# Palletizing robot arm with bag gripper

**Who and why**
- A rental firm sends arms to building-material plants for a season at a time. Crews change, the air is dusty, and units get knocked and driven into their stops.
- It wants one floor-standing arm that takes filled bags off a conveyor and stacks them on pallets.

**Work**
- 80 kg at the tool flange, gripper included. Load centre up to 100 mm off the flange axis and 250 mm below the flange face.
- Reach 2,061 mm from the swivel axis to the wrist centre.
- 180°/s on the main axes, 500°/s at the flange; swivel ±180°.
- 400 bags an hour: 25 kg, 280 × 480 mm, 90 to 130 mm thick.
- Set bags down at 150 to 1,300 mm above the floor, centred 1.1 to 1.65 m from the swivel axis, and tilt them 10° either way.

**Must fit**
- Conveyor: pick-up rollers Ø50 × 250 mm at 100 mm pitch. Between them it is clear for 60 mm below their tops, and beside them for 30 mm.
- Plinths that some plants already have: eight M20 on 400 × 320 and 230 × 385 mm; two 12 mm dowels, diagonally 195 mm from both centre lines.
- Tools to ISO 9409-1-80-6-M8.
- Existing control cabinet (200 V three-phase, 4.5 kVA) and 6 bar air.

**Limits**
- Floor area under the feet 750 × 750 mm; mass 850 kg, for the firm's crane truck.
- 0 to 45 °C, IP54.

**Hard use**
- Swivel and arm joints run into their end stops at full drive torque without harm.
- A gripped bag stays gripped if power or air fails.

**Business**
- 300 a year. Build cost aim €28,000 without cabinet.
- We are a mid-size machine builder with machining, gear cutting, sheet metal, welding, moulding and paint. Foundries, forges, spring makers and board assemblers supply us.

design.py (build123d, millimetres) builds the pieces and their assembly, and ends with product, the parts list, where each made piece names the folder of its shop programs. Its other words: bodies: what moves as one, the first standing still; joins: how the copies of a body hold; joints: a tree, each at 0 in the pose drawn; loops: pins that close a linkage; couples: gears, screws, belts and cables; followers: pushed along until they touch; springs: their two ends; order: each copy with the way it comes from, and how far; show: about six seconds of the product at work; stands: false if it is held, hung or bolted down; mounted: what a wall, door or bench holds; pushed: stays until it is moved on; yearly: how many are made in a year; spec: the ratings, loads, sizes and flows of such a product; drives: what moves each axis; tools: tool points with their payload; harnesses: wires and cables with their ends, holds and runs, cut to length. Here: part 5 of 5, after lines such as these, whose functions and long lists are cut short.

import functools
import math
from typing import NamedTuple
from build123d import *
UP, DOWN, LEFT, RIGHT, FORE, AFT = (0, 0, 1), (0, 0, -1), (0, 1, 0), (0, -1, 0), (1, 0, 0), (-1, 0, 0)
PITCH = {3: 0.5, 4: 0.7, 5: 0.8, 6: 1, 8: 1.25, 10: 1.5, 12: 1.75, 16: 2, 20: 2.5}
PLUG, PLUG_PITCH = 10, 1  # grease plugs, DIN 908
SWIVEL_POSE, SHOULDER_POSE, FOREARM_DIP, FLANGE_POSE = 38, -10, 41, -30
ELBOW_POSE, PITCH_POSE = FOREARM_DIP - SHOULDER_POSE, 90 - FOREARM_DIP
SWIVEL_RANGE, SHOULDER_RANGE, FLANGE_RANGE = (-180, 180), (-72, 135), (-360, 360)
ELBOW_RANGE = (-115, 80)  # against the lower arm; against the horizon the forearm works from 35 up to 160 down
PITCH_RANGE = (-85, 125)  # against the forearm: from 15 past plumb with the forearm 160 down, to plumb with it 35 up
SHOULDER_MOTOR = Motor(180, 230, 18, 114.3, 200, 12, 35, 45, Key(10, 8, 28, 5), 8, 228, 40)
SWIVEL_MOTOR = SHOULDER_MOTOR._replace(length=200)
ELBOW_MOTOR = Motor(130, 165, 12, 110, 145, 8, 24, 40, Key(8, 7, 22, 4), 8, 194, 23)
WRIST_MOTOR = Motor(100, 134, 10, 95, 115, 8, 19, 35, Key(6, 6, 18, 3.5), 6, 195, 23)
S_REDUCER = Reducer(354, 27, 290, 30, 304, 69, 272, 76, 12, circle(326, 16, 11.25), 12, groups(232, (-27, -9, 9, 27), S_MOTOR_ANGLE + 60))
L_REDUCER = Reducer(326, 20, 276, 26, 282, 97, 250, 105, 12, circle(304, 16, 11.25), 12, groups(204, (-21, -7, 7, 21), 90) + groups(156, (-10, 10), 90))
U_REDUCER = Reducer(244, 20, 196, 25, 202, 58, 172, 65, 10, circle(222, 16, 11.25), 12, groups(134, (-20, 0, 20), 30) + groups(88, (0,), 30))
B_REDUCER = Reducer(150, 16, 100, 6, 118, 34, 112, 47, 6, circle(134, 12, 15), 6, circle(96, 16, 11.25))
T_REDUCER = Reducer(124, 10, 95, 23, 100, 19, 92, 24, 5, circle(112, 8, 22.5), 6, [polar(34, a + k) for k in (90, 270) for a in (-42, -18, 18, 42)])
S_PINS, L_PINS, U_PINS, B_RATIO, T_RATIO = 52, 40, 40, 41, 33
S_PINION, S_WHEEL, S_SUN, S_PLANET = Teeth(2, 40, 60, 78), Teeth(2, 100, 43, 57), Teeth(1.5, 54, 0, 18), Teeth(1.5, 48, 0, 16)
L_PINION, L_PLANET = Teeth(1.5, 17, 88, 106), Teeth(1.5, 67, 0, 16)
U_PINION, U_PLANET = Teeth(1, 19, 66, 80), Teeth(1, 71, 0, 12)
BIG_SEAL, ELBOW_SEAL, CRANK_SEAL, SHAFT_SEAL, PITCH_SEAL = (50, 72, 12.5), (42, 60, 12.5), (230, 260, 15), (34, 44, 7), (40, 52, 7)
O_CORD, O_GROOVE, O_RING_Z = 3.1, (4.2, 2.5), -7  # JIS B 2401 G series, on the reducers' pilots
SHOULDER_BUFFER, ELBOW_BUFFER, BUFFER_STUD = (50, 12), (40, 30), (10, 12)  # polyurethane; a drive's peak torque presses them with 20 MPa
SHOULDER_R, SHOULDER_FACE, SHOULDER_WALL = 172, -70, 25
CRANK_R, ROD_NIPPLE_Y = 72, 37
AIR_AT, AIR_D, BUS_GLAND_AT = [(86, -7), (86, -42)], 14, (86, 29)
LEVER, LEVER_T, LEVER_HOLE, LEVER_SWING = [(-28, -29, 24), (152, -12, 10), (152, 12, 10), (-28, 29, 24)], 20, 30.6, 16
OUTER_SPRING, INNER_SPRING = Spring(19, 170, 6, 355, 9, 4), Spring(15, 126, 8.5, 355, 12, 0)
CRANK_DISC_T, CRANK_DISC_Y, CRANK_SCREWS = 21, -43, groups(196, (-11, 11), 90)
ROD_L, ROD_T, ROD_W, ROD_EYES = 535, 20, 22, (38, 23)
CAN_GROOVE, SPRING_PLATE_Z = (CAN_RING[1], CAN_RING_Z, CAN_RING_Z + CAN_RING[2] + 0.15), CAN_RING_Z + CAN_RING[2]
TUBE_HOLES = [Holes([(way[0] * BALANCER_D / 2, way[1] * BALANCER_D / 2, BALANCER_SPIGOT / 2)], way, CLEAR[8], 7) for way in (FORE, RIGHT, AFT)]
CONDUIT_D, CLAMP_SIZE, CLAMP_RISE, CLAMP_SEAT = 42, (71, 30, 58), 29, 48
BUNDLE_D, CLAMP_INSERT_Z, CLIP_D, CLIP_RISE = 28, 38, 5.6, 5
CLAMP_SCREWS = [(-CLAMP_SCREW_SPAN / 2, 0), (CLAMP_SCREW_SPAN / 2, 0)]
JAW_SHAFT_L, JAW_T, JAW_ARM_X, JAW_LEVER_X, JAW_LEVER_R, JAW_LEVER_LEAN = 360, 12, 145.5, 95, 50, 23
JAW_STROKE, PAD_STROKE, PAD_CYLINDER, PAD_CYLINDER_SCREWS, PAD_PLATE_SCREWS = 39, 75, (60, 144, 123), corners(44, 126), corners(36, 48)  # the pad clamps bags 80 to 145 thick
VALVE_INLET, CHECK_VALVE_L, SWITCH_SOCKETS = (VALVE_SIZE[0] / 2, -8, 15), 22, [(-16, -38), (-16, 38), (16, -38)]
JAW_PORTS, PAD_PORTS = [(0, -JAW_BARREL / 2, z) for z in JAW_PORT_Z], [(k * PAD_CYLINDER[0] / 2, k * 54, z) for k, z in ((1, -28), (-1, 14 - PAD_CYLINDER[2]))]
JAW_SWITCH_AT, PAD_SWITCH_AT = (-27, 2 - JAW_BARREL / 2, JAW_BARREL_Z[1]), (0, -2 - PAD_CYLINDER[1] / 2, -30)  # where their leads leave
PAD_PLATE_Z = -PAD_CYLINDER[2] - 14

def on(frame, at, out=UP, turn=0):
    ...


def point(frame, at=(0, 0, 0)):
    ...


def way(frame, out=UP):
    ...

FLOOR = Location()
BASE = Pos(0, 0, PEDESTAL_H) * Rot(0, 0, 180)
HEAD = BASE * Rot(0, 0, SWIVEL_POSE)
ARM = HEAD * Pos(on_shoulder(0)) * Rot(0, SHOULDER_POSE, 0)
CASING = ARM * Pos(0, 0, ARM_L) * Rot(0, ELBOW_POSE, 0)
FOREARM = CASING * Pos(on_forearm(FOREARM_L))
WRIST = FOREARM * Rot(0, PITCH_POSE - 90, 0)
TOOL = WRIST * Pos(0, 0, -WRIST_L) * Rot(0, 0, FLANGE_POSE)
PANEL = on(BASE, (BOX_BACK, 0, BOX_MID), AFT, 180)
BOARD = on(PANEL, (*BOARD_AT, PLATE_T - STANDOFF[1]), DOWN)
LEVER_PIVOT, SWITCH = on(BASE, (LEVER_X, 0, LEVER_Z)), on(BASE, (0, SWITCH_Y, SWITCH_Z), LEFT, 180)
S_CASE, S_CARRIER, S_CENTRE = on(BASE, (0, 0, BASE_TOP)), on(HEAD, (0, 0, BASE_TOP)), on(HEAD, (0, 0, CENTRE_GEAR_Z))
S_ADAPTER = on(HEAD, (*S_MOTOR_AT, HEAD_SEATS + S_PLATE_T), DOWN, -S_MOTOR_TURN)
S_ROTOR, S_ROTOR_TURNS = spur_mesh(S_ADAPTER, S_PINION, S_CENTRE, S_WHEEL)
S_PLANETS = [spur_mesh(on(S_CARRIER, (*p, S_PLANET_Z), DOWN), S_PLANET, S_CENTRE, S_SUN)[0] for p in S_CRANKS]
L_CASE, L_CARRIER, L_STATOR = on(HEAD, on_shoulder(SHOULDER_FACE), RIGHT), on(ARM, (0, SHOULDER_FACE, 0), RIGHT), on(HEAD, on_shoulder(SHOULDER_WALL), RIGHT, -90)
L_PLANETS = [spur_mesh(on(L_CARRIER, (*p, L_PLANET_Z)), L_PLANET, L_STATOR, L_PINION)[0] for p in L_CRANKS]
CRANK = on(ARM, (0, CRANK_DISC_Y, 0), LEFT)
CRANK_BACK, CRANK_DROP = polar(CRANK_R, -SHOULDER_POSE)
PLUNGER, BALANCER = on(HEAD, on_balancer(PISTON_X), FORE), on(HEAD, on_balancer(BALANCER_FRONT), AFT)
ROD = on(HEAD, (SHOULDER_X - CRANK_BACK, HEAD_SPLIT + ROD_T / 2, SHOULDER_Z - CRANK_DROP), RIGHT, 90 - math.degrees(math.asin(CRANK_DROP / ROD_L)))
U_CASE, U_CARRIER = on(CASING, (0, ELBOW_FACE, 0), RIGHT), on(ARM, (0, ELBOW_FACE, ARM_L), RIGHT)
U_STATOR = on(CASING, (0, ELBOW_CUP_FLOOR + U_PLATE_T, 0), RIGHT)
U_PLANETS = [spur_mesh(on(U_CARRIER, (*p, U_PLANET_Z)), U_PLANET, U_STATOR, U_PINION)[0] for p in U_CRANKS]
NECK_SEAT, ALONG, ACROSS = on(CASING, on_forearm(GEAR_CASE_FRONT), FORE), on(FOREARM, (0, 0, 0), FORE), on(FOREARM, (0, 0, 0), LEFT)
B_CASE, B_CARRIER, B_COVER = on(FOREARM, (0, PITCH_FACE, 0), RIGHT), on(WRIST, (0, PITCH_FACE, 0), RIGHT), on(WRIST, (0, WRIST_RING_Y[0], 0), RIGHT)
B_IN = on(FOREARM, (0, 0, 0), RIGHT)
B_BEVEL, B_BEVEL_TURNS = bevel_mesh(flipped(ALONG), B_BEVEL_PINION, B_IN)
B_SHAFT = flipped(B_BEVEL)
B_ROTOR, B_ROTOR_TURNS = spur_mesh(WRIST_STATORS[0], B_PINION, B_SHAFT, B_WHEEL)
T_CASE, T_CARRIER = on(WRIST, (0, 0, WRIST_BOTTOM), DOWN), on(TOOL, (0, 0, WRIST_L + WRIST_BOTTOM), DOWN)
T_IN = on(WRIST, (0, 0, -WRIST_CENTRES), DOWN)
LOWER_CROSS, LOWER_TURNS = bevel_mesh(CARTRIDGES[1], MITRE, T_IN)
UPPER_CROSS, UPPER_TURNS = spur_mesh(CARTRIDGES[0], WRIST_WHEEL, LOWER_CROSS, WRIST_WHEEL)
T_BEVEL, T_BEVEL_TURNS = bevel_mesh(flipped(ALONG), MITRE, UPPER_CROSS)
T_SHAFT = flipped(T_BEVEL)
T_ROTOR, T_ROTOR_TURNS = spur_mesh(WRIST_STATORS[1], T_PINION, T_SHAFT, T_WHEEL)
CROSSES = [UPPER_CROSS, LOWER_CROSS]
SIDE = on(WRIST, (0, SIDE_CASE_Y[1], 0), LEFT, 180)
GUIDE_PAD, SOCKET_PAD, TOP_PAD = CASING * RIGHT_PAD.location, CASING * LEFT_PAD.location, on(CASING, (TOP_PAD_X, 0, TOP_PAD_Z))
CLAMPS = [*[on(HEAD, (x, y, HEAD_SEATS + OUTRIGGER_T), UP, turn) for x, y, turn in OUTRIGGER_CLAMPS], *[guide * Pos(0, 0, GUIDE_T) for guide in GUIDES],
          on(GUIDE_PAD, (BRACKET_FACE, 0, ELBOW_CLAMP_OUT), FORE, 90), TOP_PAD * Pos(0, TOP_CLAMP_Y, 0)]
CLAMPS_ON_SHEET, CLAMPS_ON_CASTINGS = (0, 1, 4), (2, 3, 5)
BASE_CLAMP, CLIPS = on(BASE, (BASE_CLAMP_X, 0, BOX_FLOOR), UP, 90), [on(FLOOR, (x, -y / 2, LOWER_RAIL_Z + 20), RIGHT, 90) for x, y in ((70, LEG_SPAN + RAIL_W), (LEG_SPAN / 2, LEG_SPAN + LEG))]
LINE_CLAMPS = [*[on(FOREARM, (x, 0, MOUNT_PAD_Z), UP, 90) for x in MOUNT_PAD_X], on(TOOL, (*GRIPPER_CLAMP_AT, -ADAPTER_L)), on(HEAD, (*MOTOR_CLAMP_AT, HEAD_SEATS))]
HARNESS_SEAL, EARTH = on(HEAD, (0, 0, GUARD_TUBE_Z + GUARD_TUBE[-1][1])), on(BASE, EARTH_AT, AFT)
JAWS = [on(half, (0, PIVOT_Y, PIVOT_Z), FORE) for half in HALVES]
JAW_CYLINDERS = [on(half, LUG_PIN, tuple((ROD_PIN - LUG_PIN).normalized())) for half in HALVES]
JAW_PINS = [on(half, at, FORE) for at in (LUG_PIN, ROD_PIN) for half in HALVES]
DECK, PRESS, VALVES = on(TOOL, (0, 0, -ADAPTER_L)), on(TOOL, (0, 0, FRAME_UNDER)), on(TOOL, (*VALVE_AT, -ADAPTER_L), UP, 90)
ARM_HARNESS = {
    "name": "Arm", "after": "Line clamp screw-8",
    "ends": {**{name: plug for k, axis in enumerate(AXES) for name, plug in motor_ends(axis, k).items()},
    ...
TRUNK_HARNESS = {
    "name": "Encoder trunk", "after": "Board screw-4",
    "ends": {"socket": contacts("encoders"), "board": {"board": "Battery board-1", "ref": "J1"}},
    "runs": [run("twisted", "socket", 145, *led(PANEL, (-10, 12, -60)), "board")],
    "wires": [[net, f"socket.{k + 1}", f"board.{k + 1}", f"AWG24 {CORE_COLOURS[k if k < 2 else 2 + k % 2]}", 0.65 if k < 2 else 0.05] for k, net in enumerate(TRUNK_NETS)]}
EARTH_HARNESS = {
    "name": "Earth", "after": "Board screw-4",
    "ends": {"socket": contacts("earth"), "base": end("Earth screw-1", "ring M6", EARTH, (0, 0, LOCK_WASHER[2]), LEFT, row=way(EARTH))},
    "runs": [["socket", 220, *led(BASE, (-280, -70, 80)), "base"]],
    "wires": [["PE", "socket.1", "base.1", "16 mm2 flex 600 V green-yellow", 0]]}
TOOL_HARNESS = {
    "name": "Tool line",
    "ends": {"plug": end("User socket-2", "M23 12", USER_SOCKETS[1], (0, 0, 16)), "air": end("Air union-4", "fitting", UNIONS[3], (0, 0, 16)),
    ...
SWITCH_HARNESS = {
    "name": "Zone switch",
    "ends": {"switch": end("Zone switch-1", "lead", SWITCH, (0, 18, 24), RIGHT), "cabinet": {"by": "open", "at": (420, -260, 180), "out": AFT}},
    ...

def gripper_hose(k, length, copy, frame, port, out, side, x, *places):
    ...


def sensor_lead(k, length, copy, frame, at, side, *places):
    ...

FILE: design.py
HARNESSES = [ARM_HARNESS, TRUNK_HARNESS, EARTH_HARNESS, TOOL_HARNESS, SWITCH_HARNESS,
             gripper_hose(1, 265, "Jaw cylinder-1", JAW_CYLINDERS[0], JAW_PORTS[0], RIGHT, RIGHT, 16, (125, 80, 17), (110, -35, 27)),
             gripper_hose(2, 155, "Jaw cylinder-1", JAW_CYLINDERS[0], JAW_PORTS[1], RIGHT, RIGHT, 0, (100, 70, 27)),
             gripper_hose(3, 82, "Jaw cylinder-2", JAW_CYLINDERS[1], JAW_PORTS[0], RIGHT, LEFT, -16),
             gripper_hose(4, 220, "Jaw cylinder-2", JAW_CYLINDERS[1], JAW_PORTS[1], RIGHT, LEFT, 16, (-100, 90, 39), (-90, 20, 39)),
             gripper_hose(5, 135, "Pad cylinder-1", PRESS, PAD_PORTS[0], FORE, RIGHT, -16, (82, 72, 22)),
             gripper_hose(6, 340, "Pad cylinder-1", PRESS, PAD_PORTS[1], AFT, LEFT, 0, (-78, 75, 29), (-72, -15, 29)),
             sensor_lead(1, 145, "Jaw cylinder-1", JAW_CYLINDERS[0], JAW_SWITCH_AT, FORE, (66, 50, -7), (85, 60, 32)),
             sensor_lead(2, 245, "Jaw cylinder-2", JAW_CYLINDERS[1], JAW_SWITCH_AT, AFT, (-66, -50, -7), (-72, -30, 37), (-85, 55, 43)),
             sensor_lead(3, 350, "Pad cylinder-1", PRESS, PAD_SWITCH_AT, FORE, (0, -80, -7), (40, -75, 27), (76, -15, 32), (95, 90, 43))]

# ================================================================ product
BLUE, PEDESTAL_BLUE, BLACK = "#1f5fe0 paint", "#2652a8 paint", "#17181a paint"
IRON, DUCTILE, CAST_ALU, ALU, ACETAL = "cast iron", "ductile iron", "aluminium A356", "aluminium 6061-T6", "acetal (POM)"
MILD, C45, GEAR_STEEL, ALLOY, STAINLESS = "mild steel S235", "steel C45", "case-hardening steel 16MnCr5", "alloy steel 42CrMo4", "stainless steel 304"
PAD_UNIT = f"guided air cylinder 40 mm bore x {PAD_STROKE} with position sensor, 6 bar"


def made(material, finish, *names):
    return {name: {"folder": name.lower().replace(" ", "_"), "material": material, "finish": finish} for name in names}


def standard(sizes, finish="blackened steel"):
    return {name: {"bought": size, "finish": finish} for name, size in sizes.items()}


def bought(name, material, finish, grams, **more):
    return {"bought": name, "material": material, "finish": finish, "grams": grams, **more}


def threads(places, z0, z1, d, male=False, pitch=None):
    return [{"male": male, "d": d, "pitch": pitch or PITCH[d], "from": [*p, z0], "to": [*p, z1]} for p in places]


def servo(joint, motor, rating, kg):
    name = f"AC servo motor {rating}, 5000 rpm at most, absolute encoder, shaft seal"
    tip = threads([(0, 0)], motor.shaft_l, motor.shaft_l - 22, motor.end_screw)
    return {f"{joint} motor stator": bought(name, "steel", BLACK, 560 * kg), f"{joint} motor rotor": bought(name, "steel", "steel", 250 * kg, threads=tip),
            f"{joint} brake": bought(name, "steel", BLACK, 170 * kg), f"{joint} encoder": bought(name, "aluminium", BLACK, 20 * kg)}


def gearbox(joint, rating, kg, holes, inside="crankshaft"):
    name = f"cycloidal reducer {rating}"
    return {f"{joint} reducer case": bought(name, "steel", BLUE, 320 * kg), f"{joint} main bearing": bought(name, "steel", "steel", 16 * kg), f"{joint} output seal": bought(name, "rubber NBR", "black rubber", 2 * kg),
            f"{joint} reducer carrier": bought(name, "steel", "steel", 600 * kg, threads=holes), f"{joint} {inside}": bought(name, "steel", "steel", (16 if inside == "crankshaft" else 48) * kg)}


def carrier_threads(reducer, depth):
    return threads(reducer.carrier_screws, reducer.face, reducer.face - depth, reducer.carrier_screw)


def bearing(piece, name):
    return {f"{piece} bearing {part}": {"bought": name, "material": "steel", "finish": "steel"} for part in ("inner", "outer")}


def seal(size, grams, rubber="NBR"):
    return bought("shaft seal {:g} x {:g} x {:g} ".format(*size) + rubber, "rubber " + rubber, "black rubber", grams)


def n(piece, first=1, last=None):
    """Names of copies: one, or a run of them."""
    return [f"{piece}-{k}" for k in range(first, (last or first) + 1)]


def rings(piece, k=1):
    return n(f"{piece} bearing inner", k) + n(f"{piece} bearing outer", k)


def motor_parts(joint, k=1):
    return [f"{joint} {part}-{k}" for part in ("motor stator", "motor rotor", "brake", "encoder")]


def reducer_parts(joint, inside="crankshaft", count=3):
    return n(f"{joint} reducer case") + n(f"{joint} main bearing", 1, 2) + n(f"{joint} output seal", 1, 1 + (joint == "Swivel")) + n(f"{joint} reducer carrier") + n(f"{joint} {inside}", 1, count)


def put(copies, frame=None, out=UP, travel=80):
    return {"put": copies, "from": way(frame, out), "travel": travel} if frame is not None else {"put": copies}


def built(name, steps, frame, out=UP, travel=200):
    """A group that is built aside and then put in."""
    return [{"group": name, "steps": steps}, put(["@" + name], frame, out, travel)]


def sealed(joint, frame, *inside):
    return [put(reducer_parts(joint, *inside)), put(n(f"{joint} O-ring"), frame, DOWN)]


def members(steps):
    return [copy for step in steps for copy in (members(step["steps"]) if "group" in step else step["put"]) if copy[0] != "@"]


def geared_motor(joint, k, frame, gear, screw):
    return built(f"{gear} on its motor".lower(), [put(motor_parts(joint, k)), put(n(gear), frame), put(n(screw), frame, UP, 110)], frame, DOWN)


def cross_drive(k):
    """Each gear is pressed on with the shaft's other end standing on the press."""
    frame = CROSSES[k - 1]
    return [*built(f"cartridge {k}", [
        put(n("Cross shaft", k)), put(rings("Cross", 2 * k - 1), frame, DOWN), put(n("Cartridge", k), frame), put(rings("Cross", 2 * k), frame),
        put(n("Mitre shim", k + 1), frame, DOWN), put(n("Key", k + 1) + n("Wheel key", k + 1), frame, FORE),
        put(n("Cross wheel", k), frame), put(n("Circlip", k + 1), frame), put(n("Mitre gear", k + 1), frame, DOWN)], frame, UP, 100),
        put(n("Cartridge screw", 4 * k - 3, 4 * k), frame)]


def jaw(k):
    frame = JAWS[k - 1]
    return built(f"jaw {k}", [
        put(n("Jaw shaft", k)), put(n("Jaw lever", k), frame, UP, 120), put(n("Jaw arm", 2 * k - 1), frame), put(n("Jaw arm", 2 * k), frame, DOWN),
        put(n("Jaw blade", k), frame, AFT, 30), put(n("Blade screw", 4 * k - 3, 4 * k), frame, AFT, 30)], TOOL, AFT, 40)


def jaw_drive(k):
    return [put(n("Jaw cylinder", k) + n("Jaw cylinder rod", k), TOOL, DOWN, 150), put(n("Clevis pin", k), JAW_PINS[k - 1], DOWN, 45), put(n("Pin clip", k), TOOL, DOWN, 20)]


PEDESTAL_STEPS = [
    put(n("Foot plate", 1, 4)), put(n("Pedestal leg", 1, 4), FLOOR), put(n("Lower rail", 1, 4), FLOOR, UP, 420), put(n("Upper rail", 1, 4), FLOOR, UP, 200),
    put(n("Pedestal top"), FLOOR), put(n("Floor anchor", 1, 20), FLOOR), put(n("Base dowel") + n("Base diamond pin"), FLOOR), put(n("Cable clip", 1, 2), FLOOR, RIGHT)]
TURNTABLE_STEPS = built("turntable", [
    put(n("Swivel head")),
    *built("centre gear", [put(n("Centre gear")), put(rings("Centre", 1), HEAD), put(rings("Centre", 2), HEAD)], HEAD, DOWN, 100),
    *built("guard tube", [put(n("Guard tube"), HEAD, DOWN, 200), put(n("Guard O-ring"), HEAD, DOWN), put(n("Guard O-ring", 2), HEAD)], HEAD, DOWN, 200),
    put(n("Stop dog"), HEAD, DOWN), put(n("Dog screw"), HEAD, DOWN)], HEAD) + [put(n("Swivel carrier screw", 1, 12), HEAD, DOWN, 320)]
BASE_STEPS = [
    *built("swivel", [put(n("Base")), put(n("Earth lock washer"), EARTH, UP, 170), put(n("Earth screw"), EARTH, UP, 170), *built("swivel reducer", sealed("Swivel", S_CASE), BASE), put(n("Swivel case screw", 1, 16), BASE), *TURNTABLE_STEPS,
                      put(n("Bottom cover"), BASE, DOWN), put(n("Bottom screw", 1, 8), BASE, DOWN)], BASE),
    *[put(n(piece, k), BASE) for piece in ("Base washer", "Base bolt") for k in range(1, 9)],
    put(n("Stop lever"), BASE, UP, 15), put(n("Stop collar"), BASE), put(n("Stop screw"), BASE), put(n("Zone switch"), SWITCH), put(n("Switch screw", 1, 2), SWITCH)]
BALANCER_STEPS = built("balancer", [
    put(n("Balancer tube")), put(n("Balancer cap"), BALANCER),
    *built("piston", [
        put(n("Balancer piston")), put(n("Balancer clevis"), BALANCER), put(n("Piston guide band"), BALANCER, UP, 40), put(n("Piston guide band", 2), PLUNGER, UP, 40),
        *built("balancer rod", [put(n("Balancer rod")), put(n("Crank bearing outer") + n("Piston bush"), ROD), put(n("Grease nipple"), ROD, DOWN)], PLUNGER, UP, 80),
        put(n("Piston pin"), ROD, UP, 130)], PLUNGER, UP, 360),
    put(n("Inner balancer spring"), ROD, RIGHT, 650), put(n("Balancer spring"), PLUNGER, UP, 650),
    # A press holds the plate down on the springs while the ring goes in.
    {"put": n("Spring plate"), "path": [way(PLUNGER) * 60, way(HEAD, DOWN) * CRANK_DROP, way(PLUNGER) * 320]}, put(n("Balancer circlip"), PLUNGER, UP, 340)], BALANCER, UP, 400)
HEAD_STEPS = [
    put(n("Grease plug") + n("Grease plug", 11), HEAD, UP, 25), put(n("Grease plug", 15), HEAD, LEFT, 40),
    put(n("Outrigger"), HEAD, UP, 30), put(n("Bracket screw", 1, 4), HEAD, UP, 40), put(n("Crank seal"), L_CASE),
    *BALANCER_STEPS, *[put(n("Balancer screw", k + 1), BALANCER, holes.out, 30) for k, holes in enumerate(TUBE_HOLES)],
    # The jack screw holds the rod's eye in line with the crank's pin while the reducer goes in.
    *built("shoulder reducer", [*sealed("Shoulder", L_CASE), put(n("Crank disc"), CRANK), put(n("Crank screw", 1, 6), CRANK), put(n("Crank bearing inner") + n("Input seal", 2), CRANK)], L_CASE),
    put(n("Shoulder case screw", 1, 16), L_CASE, UP, 130), {"put": n("Crank circlip"), "path": [way(CRANK) * 4.5, way(CRANK, FORE) * CRANK_R, way(CRANK) * 80]}, put(n("Jack plug"), BALANCER),
    *built("swivel motor", [
        put(n("Swivel input gear")), put(rings("Input"), S_ADAPTER, DOWN), put(n("Input circlip"), S_ADAPTER, DOWN), put(n("Swivel motor plate"), S_ADAPTER, DOWN),
        put(n("Input seal"), S_ADAPTER, DOWN), put(motor_parts("Swivel"), S_ADAPTER, DOWN), put(n("Swivel gear screw"), S_ADAPTER)], HEAD, UP, 480),
    put(n("Swivel motor screw", 1, 4), HEAD, UP, 260),
    *geared_motor("Shoulder", 1, L_STATOR, "Shoulder input gear", "Shoulder gear screw"), put(n("Shoulder motor screw", 1, 4), L_STATOR, DOWN, 260)]
ARM_STEPS = [
    *built("lower arm", [put(n("Lower arm")), put(n("Stop buffer") + n("Elbow buffer"), ARM, FORE), put(n("Stop buffer", 2) + n("Elbow buffer", 2), ARM, AFT), put(n("Core plug"), ARM, LEFT),
                         put(n("Hub screw", 1, 4), ARM, RIGHT)], ARM, RIGHT),
    put(n("Shoulder carrier screw", 1, 18), ARM, RIGHT, 110), put(n("Grease plug", 2, 5), ARM, RIGHT), put(n("Guide plate", 1, 2), ARM, RIGHT), put(n("Bracket screw", 5, 8), ARM, RIGHT)]
CASING_STEPS = built("elbow", [
    put(n("Elbow casing")), *built("elbow reducer", sealed("Elbow", U_CASE), U_CASE), put(n("Elbow case screw", 1, 16), U_CASE),
    put(n("Elbow motor plate"), U_STATOR, DOWN), put(n("Elbow plate screw", 1, 6), U_STATOR, DOWN), put(n("Elbow seal"), U_STATOR, DOWN),
    *geared_motor("Elbow", 1, U_STATOR, "Elbow input gear", "Elbow gear screw"), put(n("Elbow motor screw", 1, 4), U_STATOR, DOWN, 220),
    put(n("Grease plug", 6), CASING, LEFT), put(n("Grease plug", 7), CASING, RIGHT)], CASING, LEFT) + [put(n("Elbow carrier screw", 1, 12), ARM, RIGHT, 160)]
WRIST_STEPS = [
    put(n("Wrist body"), WRIST, DOWN, 200),
    *built("pitch reducer", [put(reducer_parts("Pitch", "reducer input", 1)), put(n("Pitch bevel wheel"), B_IN, DOWN)], B_CASE, UP, 120), put(n("Pitch case screw", 1, 12), B_CASE),
    put(n("Pitch cover"), B_COVER), put(n("Ring screw", 1, 12) + n("Pitch carrier screw", 1, 16) + n("Grease plug", 9), B_COVER),
    *cross_drive(1), *cross_drive(2),
    put(n("Side cover"), SIDE), put(n("Side cover screw", 1, 6) + n("Grease plug", 10), SIDE),
    *built("turn reducer", [*sealed("Turn", T_CASE, "reducer input", 1), put(n("Mitre gear", 4), T_IN, DOWN)], T_CASE), put(n("Turn case screw", 1, 8), T_CASE),
    put(n("Tool flange"), T_CASE), put(n("Flange screw", 1, 8) + n("Grease plug", 14), T_CASE), put(n("Grease plug", 12, 13), B_COVER)]
FOREARM_STEPS = [
    *built("forearm", [
        put(n("Forearm")),
        *built("wrist shafts", [
            put(n("Pitch shaft")), *built("front seal", [put(n("Seal ring")), put(n("Shaft seal"), ALONG)], ALONG, UP, 80),
            put(rings("Shaft", 1), ALONG), put(rings("Shaft", 2), ALONG), put(n("Low key", 2), B_SHAFT, FORE), put(n("Pitch bevel pinion"), ALONG),
            put(n("Bar bush"), ALONG), put(n("Steady bearing"), ALONG, DOWN, 240), put(n("Turn shaft"), ALONG, DOWN, 900),
            put(rings("Bar"), ALONG, DOWN), put(n("Mitre shim"), ALONG), put(n("Key"), T_SHAFT, FORE), put(n("Mitre gear"), ALONG)], ALONG, UP, 1000),
        put(n("Nose cap"), ALONG), put(rings("Support"), ACROSS), put(n("Pitch seal"), ACROSS), put(n("Grease plug", 8), FOREARM),
        put(n("Neck dowel", 2), ALONG, DOWN), put(n("Forearm neck"), ALONG, DOWN, 330), put(n("Neck screw", 1, 2), FOREARM, RIGHT),
        put(n("Neck dowel") + n("Shaft seal", 2), ALONG, DOWN), put(rings("Shaft", 3), ALONG, DOWN),
        put(n("Low key"), B_SHAFT, FORE), put(n("Pitch wheel"), ALONG, DOWN), put(n("Pitch circlip"), ALONG, DOWN),
        put(n("Wheel key"), T_SHAFT, FORE), put(n("Turn wheel"), ALONG, DOWN), put(n("Circlip"), ALONG, DOWN), *WRIST_STEPS], ALONG, UP, 260),
    *[put(n(piece, k, k + 1), ALONG, UP, 140) for piece in ("Forearm washer", "Forearm screw") for k in (1, 3, 5, 7)],
    *geared_motor("Wrist", 1, B_ROTOR, "Pitch pinion", "Pitch pinion screw"), *geared_motor("Wrist", 2, T_ROTOR, "Turn pinion", "Turn pinion screw"), put(n("Wrist motor screw", 1, 8), ALONG, DOWN, 220),
    put(n("Elbow guide"), GUIDE_PAD), put(n("Bracket screw", 9, 10), GUIDE_PAD), put(n("Socket bracket"), SOCKET_PAD), put(n("Bracket screw", 11, 12), SOCKET_PAD),
    put(n("User socket", 2) + n("Air union", 4, 5), ALONG), put(n("Socket screw", 11, 12), ALONG), put(n("Union nut", 4, 5), ALONG, DOWN, 25)]
GRIPPER_STEPS = [
    put(n("Gripper adapter"), TOOL, DOWN), put(n("Tool dowel"), TOOL, DOWN), put(n("Tool screw", 1, 6), TOOL, DOWN),
    *built("gripper", [
        put(n("Gripper cheek")), put(n("Jaw bush", 1, 2), TOOL, AFT), *jaw(1), *jaw(2),
        *built("second cheek", [put(n("Gripper cheek", 2)), put(n("Jaw bush", 3, 4), TOOL, FORE)], TOOL, AFT),
        *built("gripper frame", [put(n("Gripper frame")), put(n("Cylinder lug", 1, 2), TOOL, DOWN), put(n("Frame screw", 7, 12), TOOL), *jaw_drive(1), *jaw_drive(2),
                                 *built("top pad", [put(n("Pad cylinder") + n("Pad ram")), put(n("Top pad"), TOOL, DOWN), put(n("Pad screw", 1, 4), TOOL, DOWN)], TOOL, DOWN, 150),
                                 put(n("Frame screw", 13, 16), TOOL), put(n("Valve block"), TOOL), put(n("Valve screw", 1, 2), TOOL), put(n("Check valve"), VALVES, FORE)], TOOL),
        put(n("Frame screw", 1, 6), TOOL), *[put(n("Clevis pin", k), JAW_PINS[k - 1], DOWN, 45) for k in (3, 4)],
        *[put(n("Pin clip", k), JAW_PINS[k - 1], FORE, 30) for k in (3, 4)]], TOOL, DOWN),
    put(n("Adapter screw", 1, 4), TOOL, DOWN, 190)]
PANEL_STEPS = [
    *built("connector plate", [
        put(n("Connector plate")), put(n("Standoff", 1, 4), PANEL), put(n("Main socket") + n("User socket") + n("Port cover") + n("Air union", 1, 3), PANEL), put(n("Socket screw", 1, 10) + n("Bonding screw", 1, 2) + n("Blanking screw", 1, 2), PANEL),
        put(n("Union nut", 1, 3), BOARD), put(n("Battery board"), BOARD), put(n("Board screw", 1, 4), BOARD)], PANEL), put(n("Plate screw", 1, 8), PANEL)]
CONDUIT_SCREWS = {("Conduit clamp", k): n(name, 2 * i + 1, 2 * i + 2) for name, places in (("Short clamp screw", CLAMPS_ON_SHEET), ("Conduit clamp screw", CLAMPS_ON_CASTINGS)) for i, k in enumerate(places)}
CLAMP_STEPS = [[put(n(name, k + 1), frame, UP, 30), put(CONDUIT_SCREWS.get((name, k), n(name + " screw", 2 * k + 1, 2 * k + 2)), frame, UP, 62)]
               for name, frames in (("Conduit clamp", CLAMPS), ("Base clamp", [BASE_CLAMP]), ("Line clamp", LINE_CLAMPS)) for k, frame in enumerate(frames)]
CLAMP_STEPS[6] = [{"put": n("Base clamp"), "path": [way(BASE) * 30, way(BASE, AFT) * 180]}, put(n("Base clamp screw", 1, 2), BASE, DOWN, 100)]  # the clamp through the mouth of the connector box
CLAMP_STEPS[-1].insert(0, put(n("Harness grommet"), HEAD, UP, 30))
HOOD_STEPS = [put(n("Cable hood"), TOP_PAD), put(n("Hood screw", 1, 4), TOP_PAD)]


def clamps(*numbers):
    return members([step for k in numbers for step in CLAMP_STEPS[k - 1]])


# A copy belongs to the last body that names it.
CLAIMS = {
    "base": n("Base"),
    "head": members(TURNTABLE_STEPS + HEAD_STEPS) + n("Swivel reducer carrier") + clamps(1, 2, 11),
    "upper arm": members(CASING_STEPS + FOREARM_STEPS + HOOD_STEPS) + clamps(5, 6, 8, 9),
    "lower arm": members(ARM_STEPS) + n("Shoulder reducer carrier") + n("Crank disc") + n("Crank screw", 1, 6) + n("Crank bearing inner") + n("Crank circlip") + n("Input seal", 2)
    + n("Elbow reducer carrier") + n("Elbow carrier screw", 1, 12) + clamps(3, 4),
    "wrist": [copy for copy in members(WRIST_STEPS) if not copy.startswith(("Pitch reducer case", "Pitch main", "Pitch output", "Pitch case"))] + n("Support bearing inner"),
    "gripper": members(GRIPPER_STEPS) + n("Turn reducer carrier") + n("Tool flange") + n("Flange screw", 1, 8) + clamps(10),
    "stop lever": n("Stop lever"),
    **{f"{joint.lower()} crank {k}": n(f"{joint} crankshaft", k) for joint in ("Swivel", "Shoulder", "Elbow") for k in (1, 2, 3)},
    "centre gear": n("Centre gear") + n("Centre bearing inner", 1, 2),
    "swivel rotor": n("Swivel motor rotor") + n("Swivel input gear") + n("Swivel gear screw") + n("Input bearing inner") + n("Input circlip"),
    **{f"{joint.lower()} rotor": n(f"{joint} motor rotor") + n(f"{joint} input gear") + n(f"{joint} gear screw") for joint in ("Shoulder", "Elbow")},
    "balancer piston": n("Balancer piston") + n("Balancer clevis") + n("Piston pin") + n("Piston guide band", 1, 2),
    "balancer rod": n("Balancer rod") + n("Crank bearing outer") + n("Piston bush") + n("Grease nipple"),
    "pitch rotor": n("Wrist motor rotor") + n("Pitch pinion") + n("Pitch pinion screw"),
    "pitch shaft": n("Pitch shaft") + n("Low key", 1, 2) + n("Pitch wheel") + n("Pitch circlip") + n("Pitch bevel pinion") + n("Shaft bearing inner", 1, 3) + n("Bar bearing outer") + n("Bar bush")
    + n("Steady bearing"),
    "pitch input": n("Pitch reducer input") + n("Pitch bevel wheel"),
    "turn rotor": n("Wrist motor rotor", 2) + n("Turn pinion") + n("Turn pinion screw"),
    "turn shaft": n("Turn shaft") + n("Mitre shim") + n("Key") + n("Wheel key") + n("Turn wheel") + n("Circlip") + n("Mitre gear") + n("Bar bearing inner"),
    **{f"cross shaft {k}": n("Cross shaft", k) + n("Key", k + 1) + n("Wheel key", k + 1) + n("Cross wheel", k) + n("Circlip", k + 1) + n("Mitre gear", k + 1) + n("Mitre shim", k + 1)
       + n("Cross bearing inner", 2 * k - 1, 2 * k) for k in (1, 2)},
    "turn input": n("Turn reducer input") + n("Mitre gear", 4),
    **{f"jaw {k}": members(jaw(k)) for k in (1, 2)},
    **{f"jaw cylinder {k}": n("Jaw cylinder", k) + n("Clevis pin", k) + n("Pin clip", k) for k in (1, 2)},
    **{f"jaw rod {k}": n("Jaw cylinder rod", k) + n("Clevis pin", k + 2) + n("Pin clip", k + 2) for k in (1, 2)},
    "top pad": n("Pad ram") + n("Top pad") + n("Pad screw", 1, 4),
}
OWNER = {copy: body for body, copies in CLAIMS.items() for copy in copies}


def joint(parent, body, frame, name=None, kind="hinge", z=0, **more):
    return {"name": name or body, "type": kind, "on": parent, "moves": body, "at": point(frame, (0, 0, z)), "axis": way(frame), **more}


def axis(name, parent, body, frame, span, pose):
    return joint(parent, body, frame, name, range=[end - pose for end in span])


def couple(follows, drive, ratio, follower, driver, **more):
    return {"follows": follows, "drive": drive, "ratio": ratio, "between": [follower, driver], **more}


def drive(name, motor, k, rated, peak, ratio, speed, **more):
    """Torques at the joint, from the motor's and 85 % efficiency."""
    return {"joint": name, "by": motor_parts(motor, k)[:2], "rated": round(0.85 * rated * ratio), "peak": round(0.85 * peak * ratio), "speed": speed, "brake": True, **more}


def pressed(host, *copies):
    return [[copy, host, "press"] for copy in copies]


def bonded(host, *copies):
    """Pressed in with retaining compound, which carries the load along the axis."""
    return [[copy, host, "glue"] for copy in copies]


def move(swivel, shoulder, dip, flange, seconds):
    """A move that ends with the flange facing down."""
    return {"move": {"swivel": swivel - SWIVEL_POSE, "shoulder": shoulder - SHOULDER_POSE, "elbow": dip - shoulder - ELBOW_POSE, "pitch": FOREARM_DIP - dip, "flange": flange - FLANGE_POSE}, "seconds": seconds}


def grip(shut):
    return {"move": {"jaw rod 1": 0 if shut else -JAW_STROKE, "jaw rod 2": 0 if shut else -JAW_STROKE, "top pad": -PAD_STROKE if shut else 0}, "seconds": 0.5}


S_TOTAL = S_PINS * S_PLANET.count / S_SUN.count * S_WHEEL.count / S_PINION.count
L_TOTAL, U_TOTAL = 1 + L_PINS * L_PLANET.count / L_PINION.count, 1 + U_PINS * U_PLANET.count / U_PINION.count
B_TOTAL, T_TOTAL = abs(B_RATIO * B_BEVEL_TURNS * B_ROTOR_TURNS), abs(T_RATIO * T_ROTOR_TURNS)

product = {
    "name": "Five-axis palletizing robot arm, 80 kg, on a pedestal, with bag gripper",

    "yearly": 300,
    "pieces": {
        **made(MILD, PEDESTAL_BLUE, "Foot plate", "Pedestal leg", "Upper rail", "Lower rail", "Pedestal top"),
        **made(IRON, BLUE, "Base", "Swivel motor plate", "Elbow motor plate"),
        **made(DUCTILE, BLUE, "Swivel head", "Lower arm"),
        **made(CAST_ALU, BLUE, "Elbow casing", "Forearm", "Wrist body"),
        **made(ALU, BLUE, "Forearm neck", "Pitch cover", "Side cover"),
        **made(MILD, BLUE, "Bottom cover", "Connector plate", "Port cover", "Stop lever", "Balancer tube", "Balancer cap", "Outrigger", "Guide plate", "Elbow guide", "Socket bracket", "Cable hood"),
        **made(C45, "blackened steel", "Stop collar", "Seal ring", "Tool flange", "Balancer rod", "Balancer clevis", "Spring plate", "Crank disc", "Cartridge"),
        **made(DUCTILE, "blackened steel", "Balancer piston"),
        **made(GEAR_STEEL, "steel", "Centre gear", "Swivel input gear", "Shoulder input gear", "Elbow input gear", "Pitch pinion", "Turn pinion", "Pitch wheel", "Turn wheel", "Cross wheel", "Piston pin"),
        **made(ALLOY, "steel", "Pitch shaft", "Turn shaft", "Cross shaft"),
        **made(ALLOY, "blackened steel", "Stop dog"),
        **made(ACETAL, "white plastic", "Guard tube"),
        **made("spring steel", "blackened steel", "Balancer spring", "Inner balancer spring"),
        **made("FR4", "green", "Battery board"),
        **made(ALU, "aluminium", "Gripper adapter", "Gripper frame", "Gripper cheek"),
        **made(STAINLESS, "stainless steel", "Jaw shaft", "Jaw arm", "Jaw lever", "Jaw blade", "Cylinder lug", "Top pad"),
        **servo("Swivel", SWIVEL_MOTOR, "200 V 2.9 kW 18.6 N m with 24 V brake 43 N m", 19),
        **servo("Shoulder", SHOULDER_MOTOR, "200 V 4.4 kW 28.4 N m with 24 V brake 43 N m", 23),
        **servo("Elbow", ELBOW_MOTOR, "200 V 2 kW 12.7 N m with 24 V brake 20 N m", 11),
        **servo("Wrist", WRIST_MOTOR, "200 V 0.9 kW 2.9 N m with 24 V brake 7.8 N m", 5.5),
        **gearbox("Swivel", "hollow, 2000 N m, 52 pins, with a grease way in its carrier", 56, []),
        **gearbox("Shoulder", "3900 N m, 40 pins", 57, carrier_threads(L_REDUCER, 23) + threads(CRANK_SCREWS, SHOULDER_FACE - CRANK_DISC_Y, SHOULDER_FACE - CRANK_DISC_Y + 22, 10)),
        **gearbox("Elbow", "1600 N m, 40 pins", 22, carrier_threads(U_REDUCER, 23)),
        **gearbox("Pitch", "330 N m, ratio 41", 4, carrier_threads(B_REDUCER, 10.5), "reducer input"),
        **gearbox("Turn", "150 N m, ratio 33", 2.6, carrier_threads(T_REDUCER, 10.5), "reducer input"),
        **bearing("Centre", "ball bearing 6815, 75 x 95 x 10"), **bearing("Input", "ball bearing 6310, 50 x 110 x 27"), **bearing("Shaft", "ball bearing 6906, 30 x 47 x 9"),
        **bearing("Support", "ball bearing 6808, 40 x 52 x 7"), **bearing("Bar", "BEARING 6901"), **bearing("Cross", "BEARING 6001"),
        **bearing("Crank", "machined needle bearing NKI 40/20, 40 x 55 x 20"),  # C0 is about 60 kN, three times the springs' greatest pull
        "Bar bush": bought("sintered bronze bush 14 x 18 x 12", "bronze", "bronze", 8), "Steady bearing": bought("sealed needle bearing HK1416-2RS", "steel", "steel", 13),
        "Piston bush": bought("wrapped PTFE-lined dry bush 25 x 28 x 20", "bronze", "bronze", 19), "Jaw bush": bought("flanged sintered bronze bush 25 x 32 x 15", "bronze", "bronze", 42),
        "Pitch bevel pinion": bought("bevel gear module 2, 25 teeth, hardened, bore ground to order", "steel", "steel", 150), "Pitch bevel wheel": bought("bevel gear module 2, 40 teeth, hardened, bore ground to order", "steel", "steel", 330),
        "Mitre gear": bought("mitre gear module 1.5, 24 teeth, hardened, bore ground to order", "steel", "steel", 45), "Mitre shim": bought("shim rings DIN 988 12 x 18, pack to suit", "steel", "steel", 1),
        "Input seal": seal(BIG_SEAL, 45, "FKM"), "Crank seal": seal(CRANK_SEAL, 260), "Elbow seal": seal(ELBOW_SEAL, 32, "FKM"), "Shaft seal": seal(SHAFT_SEAL, 9), "Pitch seal": seal(PITCH_SEAL, 12),
        **{f"{joint} O-ring": bought(f"O-ring {reducer.pilot_d - 2 * O_GROOVE[1]:g} x {O_CORD} NBR", "rubber NBR", "black rubber", round(reducer.pilot_d / 35))
           for joint, reducer in (("Swivel", S_REDUCER), ("Shoulder", L_REDUCER), ("Elbow", U_REDUCER), ("Turn", T_REDUCER))},
        "Nose cap": bought("sealing cap 55 x 6 NBR", "rubber NBR", "black rubber", 25), "Core plug": bought("blanking plug 40", "rubber NBR", "black rubber", 15),
        **{piece: bought(f"polyurethane buffer {d} x {height}, 95 Shore A, with M10 stud", "TPU", "black rubber", grams, threads=threads([(0, 0)], 0, -BUFFER_STUD[1], BUFFER_STUD[0], True))
           for piece, (d, height), grams in (("Stop buffer", SHOULDER_BUFFER, 60), ("Elbow buffer", ELBOW_BUFFER, 70))},
        "Harness grommet": bought("split multi-hole sealing grommet 58", "rubber NBR", "black rubber", 45),
        "Forearm washer": bought("hardened washer ISO 7092 M10, 300 HV", "steel", "zinc steel", 2),
        "Grease plug": bought("screw plug DIN 908 M10 x 1", "steel", "zinc steel", 7, threads=threads([(0, 0)], 0, -8, PLUG, True, PLUG_PITCH)),
        "Key": bought("parallel key DIN 6885 4 x 4 x 10", "steel", "steel", 1), "Wheel key": bought("parallel key DIN 6885 4 x 4 x 16", "steel", "steel", 2),
        "Low key": bought("parallel key DIN 6885 6 x 4 x 14", "steel", "steel", 2),
        "Input circlip": bought("circlip DIN 471 50 x 2", "spring steel", "blackened steel", 10, flexible=True),
        "Pitch circlip": bought("circlip DIN 471 30 x 1.5", "spring steel", "blackened steel", 3, flexible=True),
        "Circlip": bought("circlip DIN 471 12 x 1", "spring steel", "blackened steel", 0.5, flexible=True),
        "Earth lock washer": bought("serrated lock washer DIN 6798 M6", "spring steel", "zinc steel", 0.4),
        "Crank circlip": bought("circlip with lugs DIN 983 40 x 1.75", "spring steel", "blackened steel", 8, flexible=True),
        "Balancer circlip": bought("circlip, snap ring for bores SB 190 x 3", "spring steel", "blackened steel", 67, flexible=True),
        "Grease nipple": bought("flush grease nipple DIN 3405 M6", "steel", "zinc steel", 2, threads=threads([(0, 0)], 0, -6.5, 6, True)),
        "Guard O-ring": bought("O-ring 63 x 2 NBR", "rubber NBR", "black rubber", 1),
        "Piston guide band": bought("split PTFE guide ring 190 x 185 x 15", "PTFE", "brown plastic", 60),
        "Base diamond pin": bought("diamond locating pin 12 x 40", "steel", "steel", 30), "Neck dowel": bought("diamond locating pin 8 x 20", "steel", "steel", 7),
        "Floor anchor": bought("wedge anchor M16 with nut and washer", "steel", "zinc steel", 105),
        "Main socket": bought("heavy-duty modular panel connector, 70 A power inserts and signal inserts", "aluminium", "grey paint", 350), "User socket": bought("M23 panel socket, 12 pins", "brass", "nickel", 60),
        "Air union": bought("push-in bulkhead union 8 mm", "brass", "nickel", 30, threads=threads([(0, 0)], 0, -16, AIR_D, True, 1)),
        "Union nut": bought("lock nut M14 x 1", "brass", "nickel", 6, threads=threads([(0, 0)], 0, 5, AIR_D, pitch=1)),
        "Zone switch": bought("inductive proximity switch 24 V, 40 x 40", "PBT-GF30", "#f08a12 plastic", 130),
        "Base clamp": bought("split cable clamp DIN 3015, 28 mm, with steel inserts", "PA6", "black plastic", 80, threads=threads(CLAMP_SCREWS, CLAMP_INSERT_Z, CLAMP_SIZE[2], 6)),
        "Cable clip": bought("self-adhesive cable clip", "PA6", "black plastic", 1.5),
        "Conduit clamp": bought("split cable clamp DIN 3015, 42 mm", "PA6", "black plastic", 70), "Line clamp": bought("split conduit holder, 21 mm, screws 50 apart", "PA6", "black plastic", 25),
        **{piece: bought("compact air cylinder 80 mm bore x 40 with clevises and position sensor, 6 bar", material, finish, grams) for piece, material, finish, grams in (
            ("Jaw cylinder", "aluminium", "dark grey paint", 1460), ("Jaw cylinder rod", "steel", "chrome", 700))},
        "Pad cylinder": bought(PAD_UNIT, "aluminium", "aluminium", 2050, threads=threads(PAD_CYLINDER_SCREWS, 0, -17, 6)),
        "Pad ram": bought(PAD_UNIT, "steel", "chrome", 920, threads=threads(PAD_PLATE_SCREWS, PAD_PLATE_Z, PAD_PLATE_Z + 12, 6)),
        # The valves return by springs and the check valve keeps the air in: without current or supply the jaws stay shut.
        "Valve block": bought("valve terminal, three 5/2 solenoid valves 24 V 1 W, with sensor inputs and pressure switch", "aluminium", "dark grey paint", 560,
                              threads=[{"male": False, "d": PLUG, "pitch": PLUG_PITCH, "from": VALVE_INLET, "to": Vector(VALVE_INLET) + Vector(AFT) * 10}]),
        "Check valve": bought("push-in non-return valve 8 mm, M10 x 1", "brass", "nickel", 25, threads=threads([(0, 0)], 0, -8, PLUG, True, PLUG_PITCH)),
        "Clevis pin": bought("grooved clevis pin 14 x 32", "steel", "zinc steel", 47),
        **standard({"Base dowel": "ISO2338 12x40", "Tool dowel": "ISO2338 8x80", "Base washer": "ISO7089 M20", "Base bolt": "ISO4017 M20x55", "Jack plug": "ISO4026 M12x10",
                    "Pin clip": "DIN6799 12", "Standoff": "STANDOFF M3x10", "Bottom screw": "ISO7380 M5x10", "Stop screw": "ISO4762 M20x50", "Dog screw": "ISO4762 M12x80", "Board screw": "ISO4762 M3x6",
                    "Swivel carrier screw": "ISO4762 M12x55", "Swivel motor screw": "ISO4762 M12x55", "Swivel gear screw": "ISO4762 M8x40", "Shoulder gear screw": "ISO4762 M8x80",
                    "Elbow gear screw": "ISO4762 M8x60", "Pitch pinion screw": "ISO4762 M6x45", "Turn pinion screw": "ISO4762 M6x20", "Crank screw": "ISO4762 M10x30",
                    "Pitch case screw": "ISO4762 M6x30", "Cartridge screw": "ISO4762 M5x16", "Flange screw": "ISO4762 M6x16", "Swivel case screw": "ISO4762 M12x45",
                    "Shoulder case screw": "ISO4762 M12x45", "Shoulder carrier screw": "ISO4762 M12x45", "Elbow case screw": "ISO4762 M10x40", "Elbow carrier screw": "ISO4762 M12x55"}),
        **standard({"Plate screw": "ISO4762 M6x12", "Bonding screw": "ISO4762 M6x12", "Earth screw": "ISO4762 M6x12", "Hood screw": "ISO4762 M6x12", "Socket screw": "ISO4762 M4x8", "Switch screw": "ISO4762 M5x16", "Shoulder motor screw": "ISO4762 M12x35",
                    "Balancer screw": "ISO7380 M8x20", "Hub screw": "ISO7380 M8x12", "Neck screw": "ISO7380 M6x10", "Elbow plate screw": "ISO4762 M10x30", "Elbow motor screw": "ISO4762 M8x25", "Wrist motor screw": "ISO4762 M8x25",
                    "Forearm screw": "ISO4762 M10x120", "Ring screw": "ISO4762 M5x20", "Pitch carrier screw": "ISO4762 M6x16", "Side cover screw": "ISO4762 M5x16", "Turn case screw": "ISO4762 M5x20",
                    "Bracket screw": "ISO4762 M8x20", "Conduit clamp screw": "ISO4762 M6x60", "Short clamp screw": "ISO4762 M6x55", "Base clamp screw": "ISO4762 M6x60",
                    "Line clamp screw": "ISO4762 M8x35", "Tool screw": "ISO4762 M8x35", "Adapter screw": "ISO4762 M8x30", "Frame screw": "ISO4762 M6x30",
                    "Valve screw": "ISO4762 M6x30", "Blanking screw": "ISO7380 M4x6", "Blade screw": "ISO7380 M6x12", "Pad screw": "ISO7380 M6x12"}, "zinc steel"),
    },
    "bodies": {body: [copy for copy in OWNER if OWNER[copy] == body] for body in CLAIMS},
    "joins": [
        # MIG fillet welds on the pedestal, TIG on the jaws; the balancer's butt weld is dressed flush
        ["Balancer cap-1", "Balancer tube-1", "weld"],
        *[[f"Pedestal leg-{k}", other, "weld"] for k in range(1, 5)
          for other in (f"Foot plate-{k}", "Pedestal top-1", *(f"{rail} rail-{j}" for rail in ("Upper", "Lower") for j in (k, (k + 2) % 4 + 1)))],
        *[[copy, f"Jaw shaft-{k}", "weld"] for k in (1, 2) for copy in n("Jaw arm", 2 * k - 1, 2 * k) + n("Jaw lever", k)],
        *pressed("Pedestal top-1", "Base dowel-1", "Base diamond pin-1"), *pressed("Connector plate-1", *n("Standoff", 1, 4)),
        *bonded("Swivel head-1", *n("Centre bearing outer", 1, 2)), ["Guard tube-1", "Swivel head-1", "snap"], *pressed("Swivel head-1", "Crank seal-1"), *bonded("Centre gear-1", *n("Centre bearing inner", 1, 2)),
        *pressed("Guard tube-1", "Harness grommet-1"), *pressed("Swivel motor plate-1", "Input seal-1"), *pressed("Swivel input gear-1", "Input bearing inner-1"),
        *pressed("Crank disc-1", "Crank bearing inner-1", "Input seal-2"), *pressed("Balancer rod-1", "Crank bearing outer-1", "Piston bush-1"), *pressed("Balancer clevis-1", "Piston pin-1"),
        *pressed("Balancer piston-1", "Balancer clevis-1"), *[[band, "Balancer piston-1", "snap"] for band in n("Piston guide band", 1, 2)],
        ["Core plug-1", "Lower arm-1", "snap"], *pressed("Elbow motor plate-1", "Elbow seal-1"),
        *bonded("Forearm-1", "Seal ring-1", *n("Shaft bearing outer", 1, 2)), *bonded("Pitch shaft-1", "Bar bearing outer-1"),
        *pressed("Seal ring-1", "Shaft seal-1"), *pressed("Forearm-1", "Nose cap-1", "Support bearing outer-1", "Pitch seal-1"),
        *pressed("Forearm neck-1", "Shaft bearing outer-3", "Shaft seal-2", *n("Neck dowel", 1, 2)),
        *pressed("Pitch shaft-1", *n("Shaft bearing inner", 1, 3), "Pitch bevel pinion-1", "Pitch wheel-1", "Bar bush-1", "Steady bearing-1"),
        *pressed("Turn shaft-1", "Bar bearing inner-1", "Mitre gear-1", "Turn wheel-1"),
        *pressed("Pitch reducer input-1", "Pitch bevel wheel-1"), *pressed("Turn reducer input-1", "Mitre gear-4"), *pressed("Cartridge-1", "Support bearing inner-1"),
        *[join for k in (1, 2) for join in pressed(f"Cartridge-{k}", *n("Cross bearing outer", 2 * k - 1, 2 * k))
          + pressed(f"Cross shaft-{k}", *n("Cross bearing inner", 2 * k - 1, 2 * k), f"Mitre gear-{k + 1}", f"Cross wheel-{k}") + pressed(f"Gripper cheek-{k}", *n("Jaw bush", 2 * k - 1, 2 * k))],
        ["Cable clip-1", "Lower rail-3", "glue"], ["Cable clip-2", "Pedestal leg-4", "glue"],
        *pressed("Gripper adapter-1", "Tool dowel-1"),
    ],
    "joints": [
        axis("swivel", "base", "head", S_CASE, SWIVEL_RANGE, SWIVEL_POSE),
        axis("shoulder", "head", "lower arm", on(ARM, (0, 0, 0), LEFT), SHOULDER_RANGE, SHOULDER_POSE),
        axis("elbow", "lower arm", "upper arm", on(CASING, (0, 0, 0), LEFT), ELBOW_RANGE, ELBOW_POSE),
        axis("pitch", "upper arm", "wrist", ACROSS, PITCH_RANGE, PITCH_POSE),
        axis("flange", "wrist", "gripper", TOOL, FLANGE_RANGE, FLANGE_POSE),
        joint("base", "stop lever", LEVER_PIVOT, range=[-LEVER_SWING, LEVER_SWING]),
        *[joint(parent, f"{name} crank {k + 1}", frame) for parent, name, frames in (("head", "swivel", S_PLANETS), ("lower arm", "shoulder", L_PLANETS), ("lower arm", "elbow", U_PLANETS))
          for k, frame in enumerate(frames)],
        joint("head", "centre gear", S_CENTRE), joint("head", "swivel rotor", S_ROTOR), joint("head", "shoulder rotor", L_STATOR), joint("upper arm", "elbow rotor", U_STATOR),
        joint("head", "balancer piston", PLUNGER, kind="slide", range=[-2, 125]), joint("balancer piston", "balancer rod", ROD * Pos(0, ROD_L), z=ROD_T / 2, range=[-10, 10]),
        joint("upper arm", "pitch input", B_IN), joint("upper arm", "pitch shaft", B_SHAFT), joint("upper arm", "pitch rotor", B_ROTOR),
        joint("wrist", "turn input", T_IN), joint("wrist", "cross shaft 2", LOWER_CROSS), joint("wrist", "cross shaft 1", UPPER_CROSS),
        joint("upper arm", "turn shaft", T_SHAFT), joint("upper arm", "turn rotor", T_ROTOR),
        *[j for k in (1, 2) for j in (
            joint("gripper", f"jaw {k}", JAWS[k - 1], range=[0, 2 * JAW_LEVER_LEAN]), joint("gripper", f"jaw cylinder {k}", JAW_PINS[k - 1], range=[-2, 2]),
            joint(f"jaw cylinder {k}", f"jaw rod {k}", JAW_CYLINDERS[k - 1], kind="slide", range=[-JAW_STROKE, 0]))],
        joint("gripper", "top pad", PRESS, kind="slide", range=[-PAD_STROKE, 0]),
    ],
    "loops": [{"between": ["balancer rod", "lower arm"], "at": point(ROD, (0, 0, ROD_T / 2)), "axis": way(ROD)},
              *[{"between": [f"jaw rod {k}", f"jaw {k}"], "at": point(JAW_PINS[k + 1]), "axis": way(JAW_PINS[k + 1])} for k in (1, 2)]],
    "couples": [
        *[couple(f"{name.lower()} crank {k}", name.lower(), ratio, f"{name} crankshaft-{k}", f"{name} reducer {part}-1", unit=True)
          for name, ratio, part in (("Swivel", S_PINS, "carrier"), ("Shoulder", L_PINS, "carrier"), ("Elbow", -U_PINS, "case")) for k in (1, 2, 3)],
        couple("centre gear", "swivel crank 1", S_PLANET.count / S_SUN.count, "Centre gear-1", "Swivel crankshaft-1"),
        couple("swivel rotor", "centre gear", S_ROTOR_TURNS, "Swivel input gear-1", "Centre gear-1"),
        couple("shoulder rotor", "shoulder crank 1", -L_TOTAL / L_PINS, "Shoulder input gear-1", "Shoulder crankshaft-1"),
        couple("elbow rotor", "elbow crank 1", -U_TOTAL / U_PINS, "Elbow input gear-1", "Elbow crankshaft-1"),
        couple("pitch input", "pitch", B_RATIO, "Pitch reducer input-1", "Pitch reducer carrier-1", unit=True),
        couple("pitch shaft", "pitch input", -B_BEVEL_TURNS, "Pitch bevel pinion-1", "Pitch bevel wheel-1"),
        couple("pitch rotor", "pitch shaft", B_ROTOR_TURNS, "Pitch pinion-1", "Pitch wheel-1"),
        couple("turn input", "flange", T_RATIO, "Turn reducer input-1", "Turn reducer carrier-1", unit=True),
        couple("cross shaft 2", "turn input", LOWER_TURNS, "Mitre gear-3", "Mitre gear-4"),
        couple("cross shaft 1", "cross shaft 2", UPPER_TURNS, "Cross wheel-1", "Cross wheel-2"),
        # This pair sits on the pitch axis, so the turn shaft also turns one for one with the pitch, which the controller takes out; a couple names one drive only
        couple("turn shaft", "cross shaft 1", -T_BEVEL_TURNS, "Mitre gear-1", "Mitre gear-2"),
        couple("turn rotor", "turn shaft", T_ROTOR_TURNS, "Turn pinion-1", "Turn wheel-1"),
    ],
    "followers": [{"joint": "stop lever", "between": ["Stop lever-1", "Stop dog-1"], "pushed": True}],
    "springs": [{"copy": copy, "from": ["head", point(BALANCER, (0, 0, SPRING_PLATE_Z + spring.on_plate))], "to": ["balancer piston", point(PLUNGER, (0, 0, spring.on_piston))]}
                for copy, spring in (("Balancer spring-1", OUTER_SPRING), ("Inner balancer spring-1", INNER_SPRING))],
    "drives": [
        drive("swivel", "Swivel", 1, 18.6, 45, S_TOTAL, 180), drive("shoulder", "Shoulder", 1, 28.4, 71, L_TOTAL, 180),
        {**drive("elbow", "Elbow", 1, 12.7, 32, U_TOTAL, 180), "rated": 1600},  # the reducer's rating, just under what its motor gives
        drive("pitch", "Wrist", 1, 2.9, 8.6, B_TOTAL, 180), drive("flange", "Wrist", 2, 2.9, 8.6, T_TOTAL, 500, **{"with": "pitch"}),
        # An air cylinder has no peak: "rated" is its pull and "peak" its push at 6 bar
        *[{"joint": f"jaw rod {k}", "by": n("Jaw cylinder", k) + n("Jaw cylinder rod", k), "rated": 2830, "peak": 3010, "speed": 200} for k in (1, 2)],
        {"joint": "top pad", "by": n("Pad cylinder") + n("Pad ram"), "rated": 630, "peak": 750, "speed": 250},
    ],
    "tools": [{"on": "Tool flange-1", "at": point(TOOL), "payload_kg": 80}],  # the gripper, which is sized for 25 kg bags, is part of the 80 kg
    "harnesses": HARNESSES,
    # Screws are set with thread lock, which also seals threads that run through, and covers with liquid gasket; neither is drawn, nor is the grease
    "order": [*PEDESTAL_STEPS, *BASE_STEPS, *HEAD_STEPS, *ARM_STEPS, *CASING_STEPS, *FOREARM_STEPS, *GRIPPER_STEPS, *[step for pair in CLAMP_STEPS for step in pair], *HOOD_STEPS, *PANEL_STEPS],
    "show": [grip(False), move(SWIVEL_POSE, 0, 50, FLANGE_POSE, 0.7), grip(True), move(SWIVEL_POSE, -15, 15, FLANGE_POSE, 0.9), move(150, 5, 20, 60, 1.4),
             move(150, 48, 58, 60, 1), grip(False), move(150, 5, 20, 60, 0.8), move(SWIVEL_POSE, SHOULDER_POSE, FOREARM_DIP, FLANGE_POSE, 1.3)],
    "stands": False,
    "mounted": n("Foot plate", 1, 4) + n("Floor anchor", 1, 20),
    "spec": {"grams": 746000, "volts": 200, "watts": 4500, "ip": 54, "celsius": [0, 45], "mates": [["Tool flange-1", "PCD 80"]]},
}
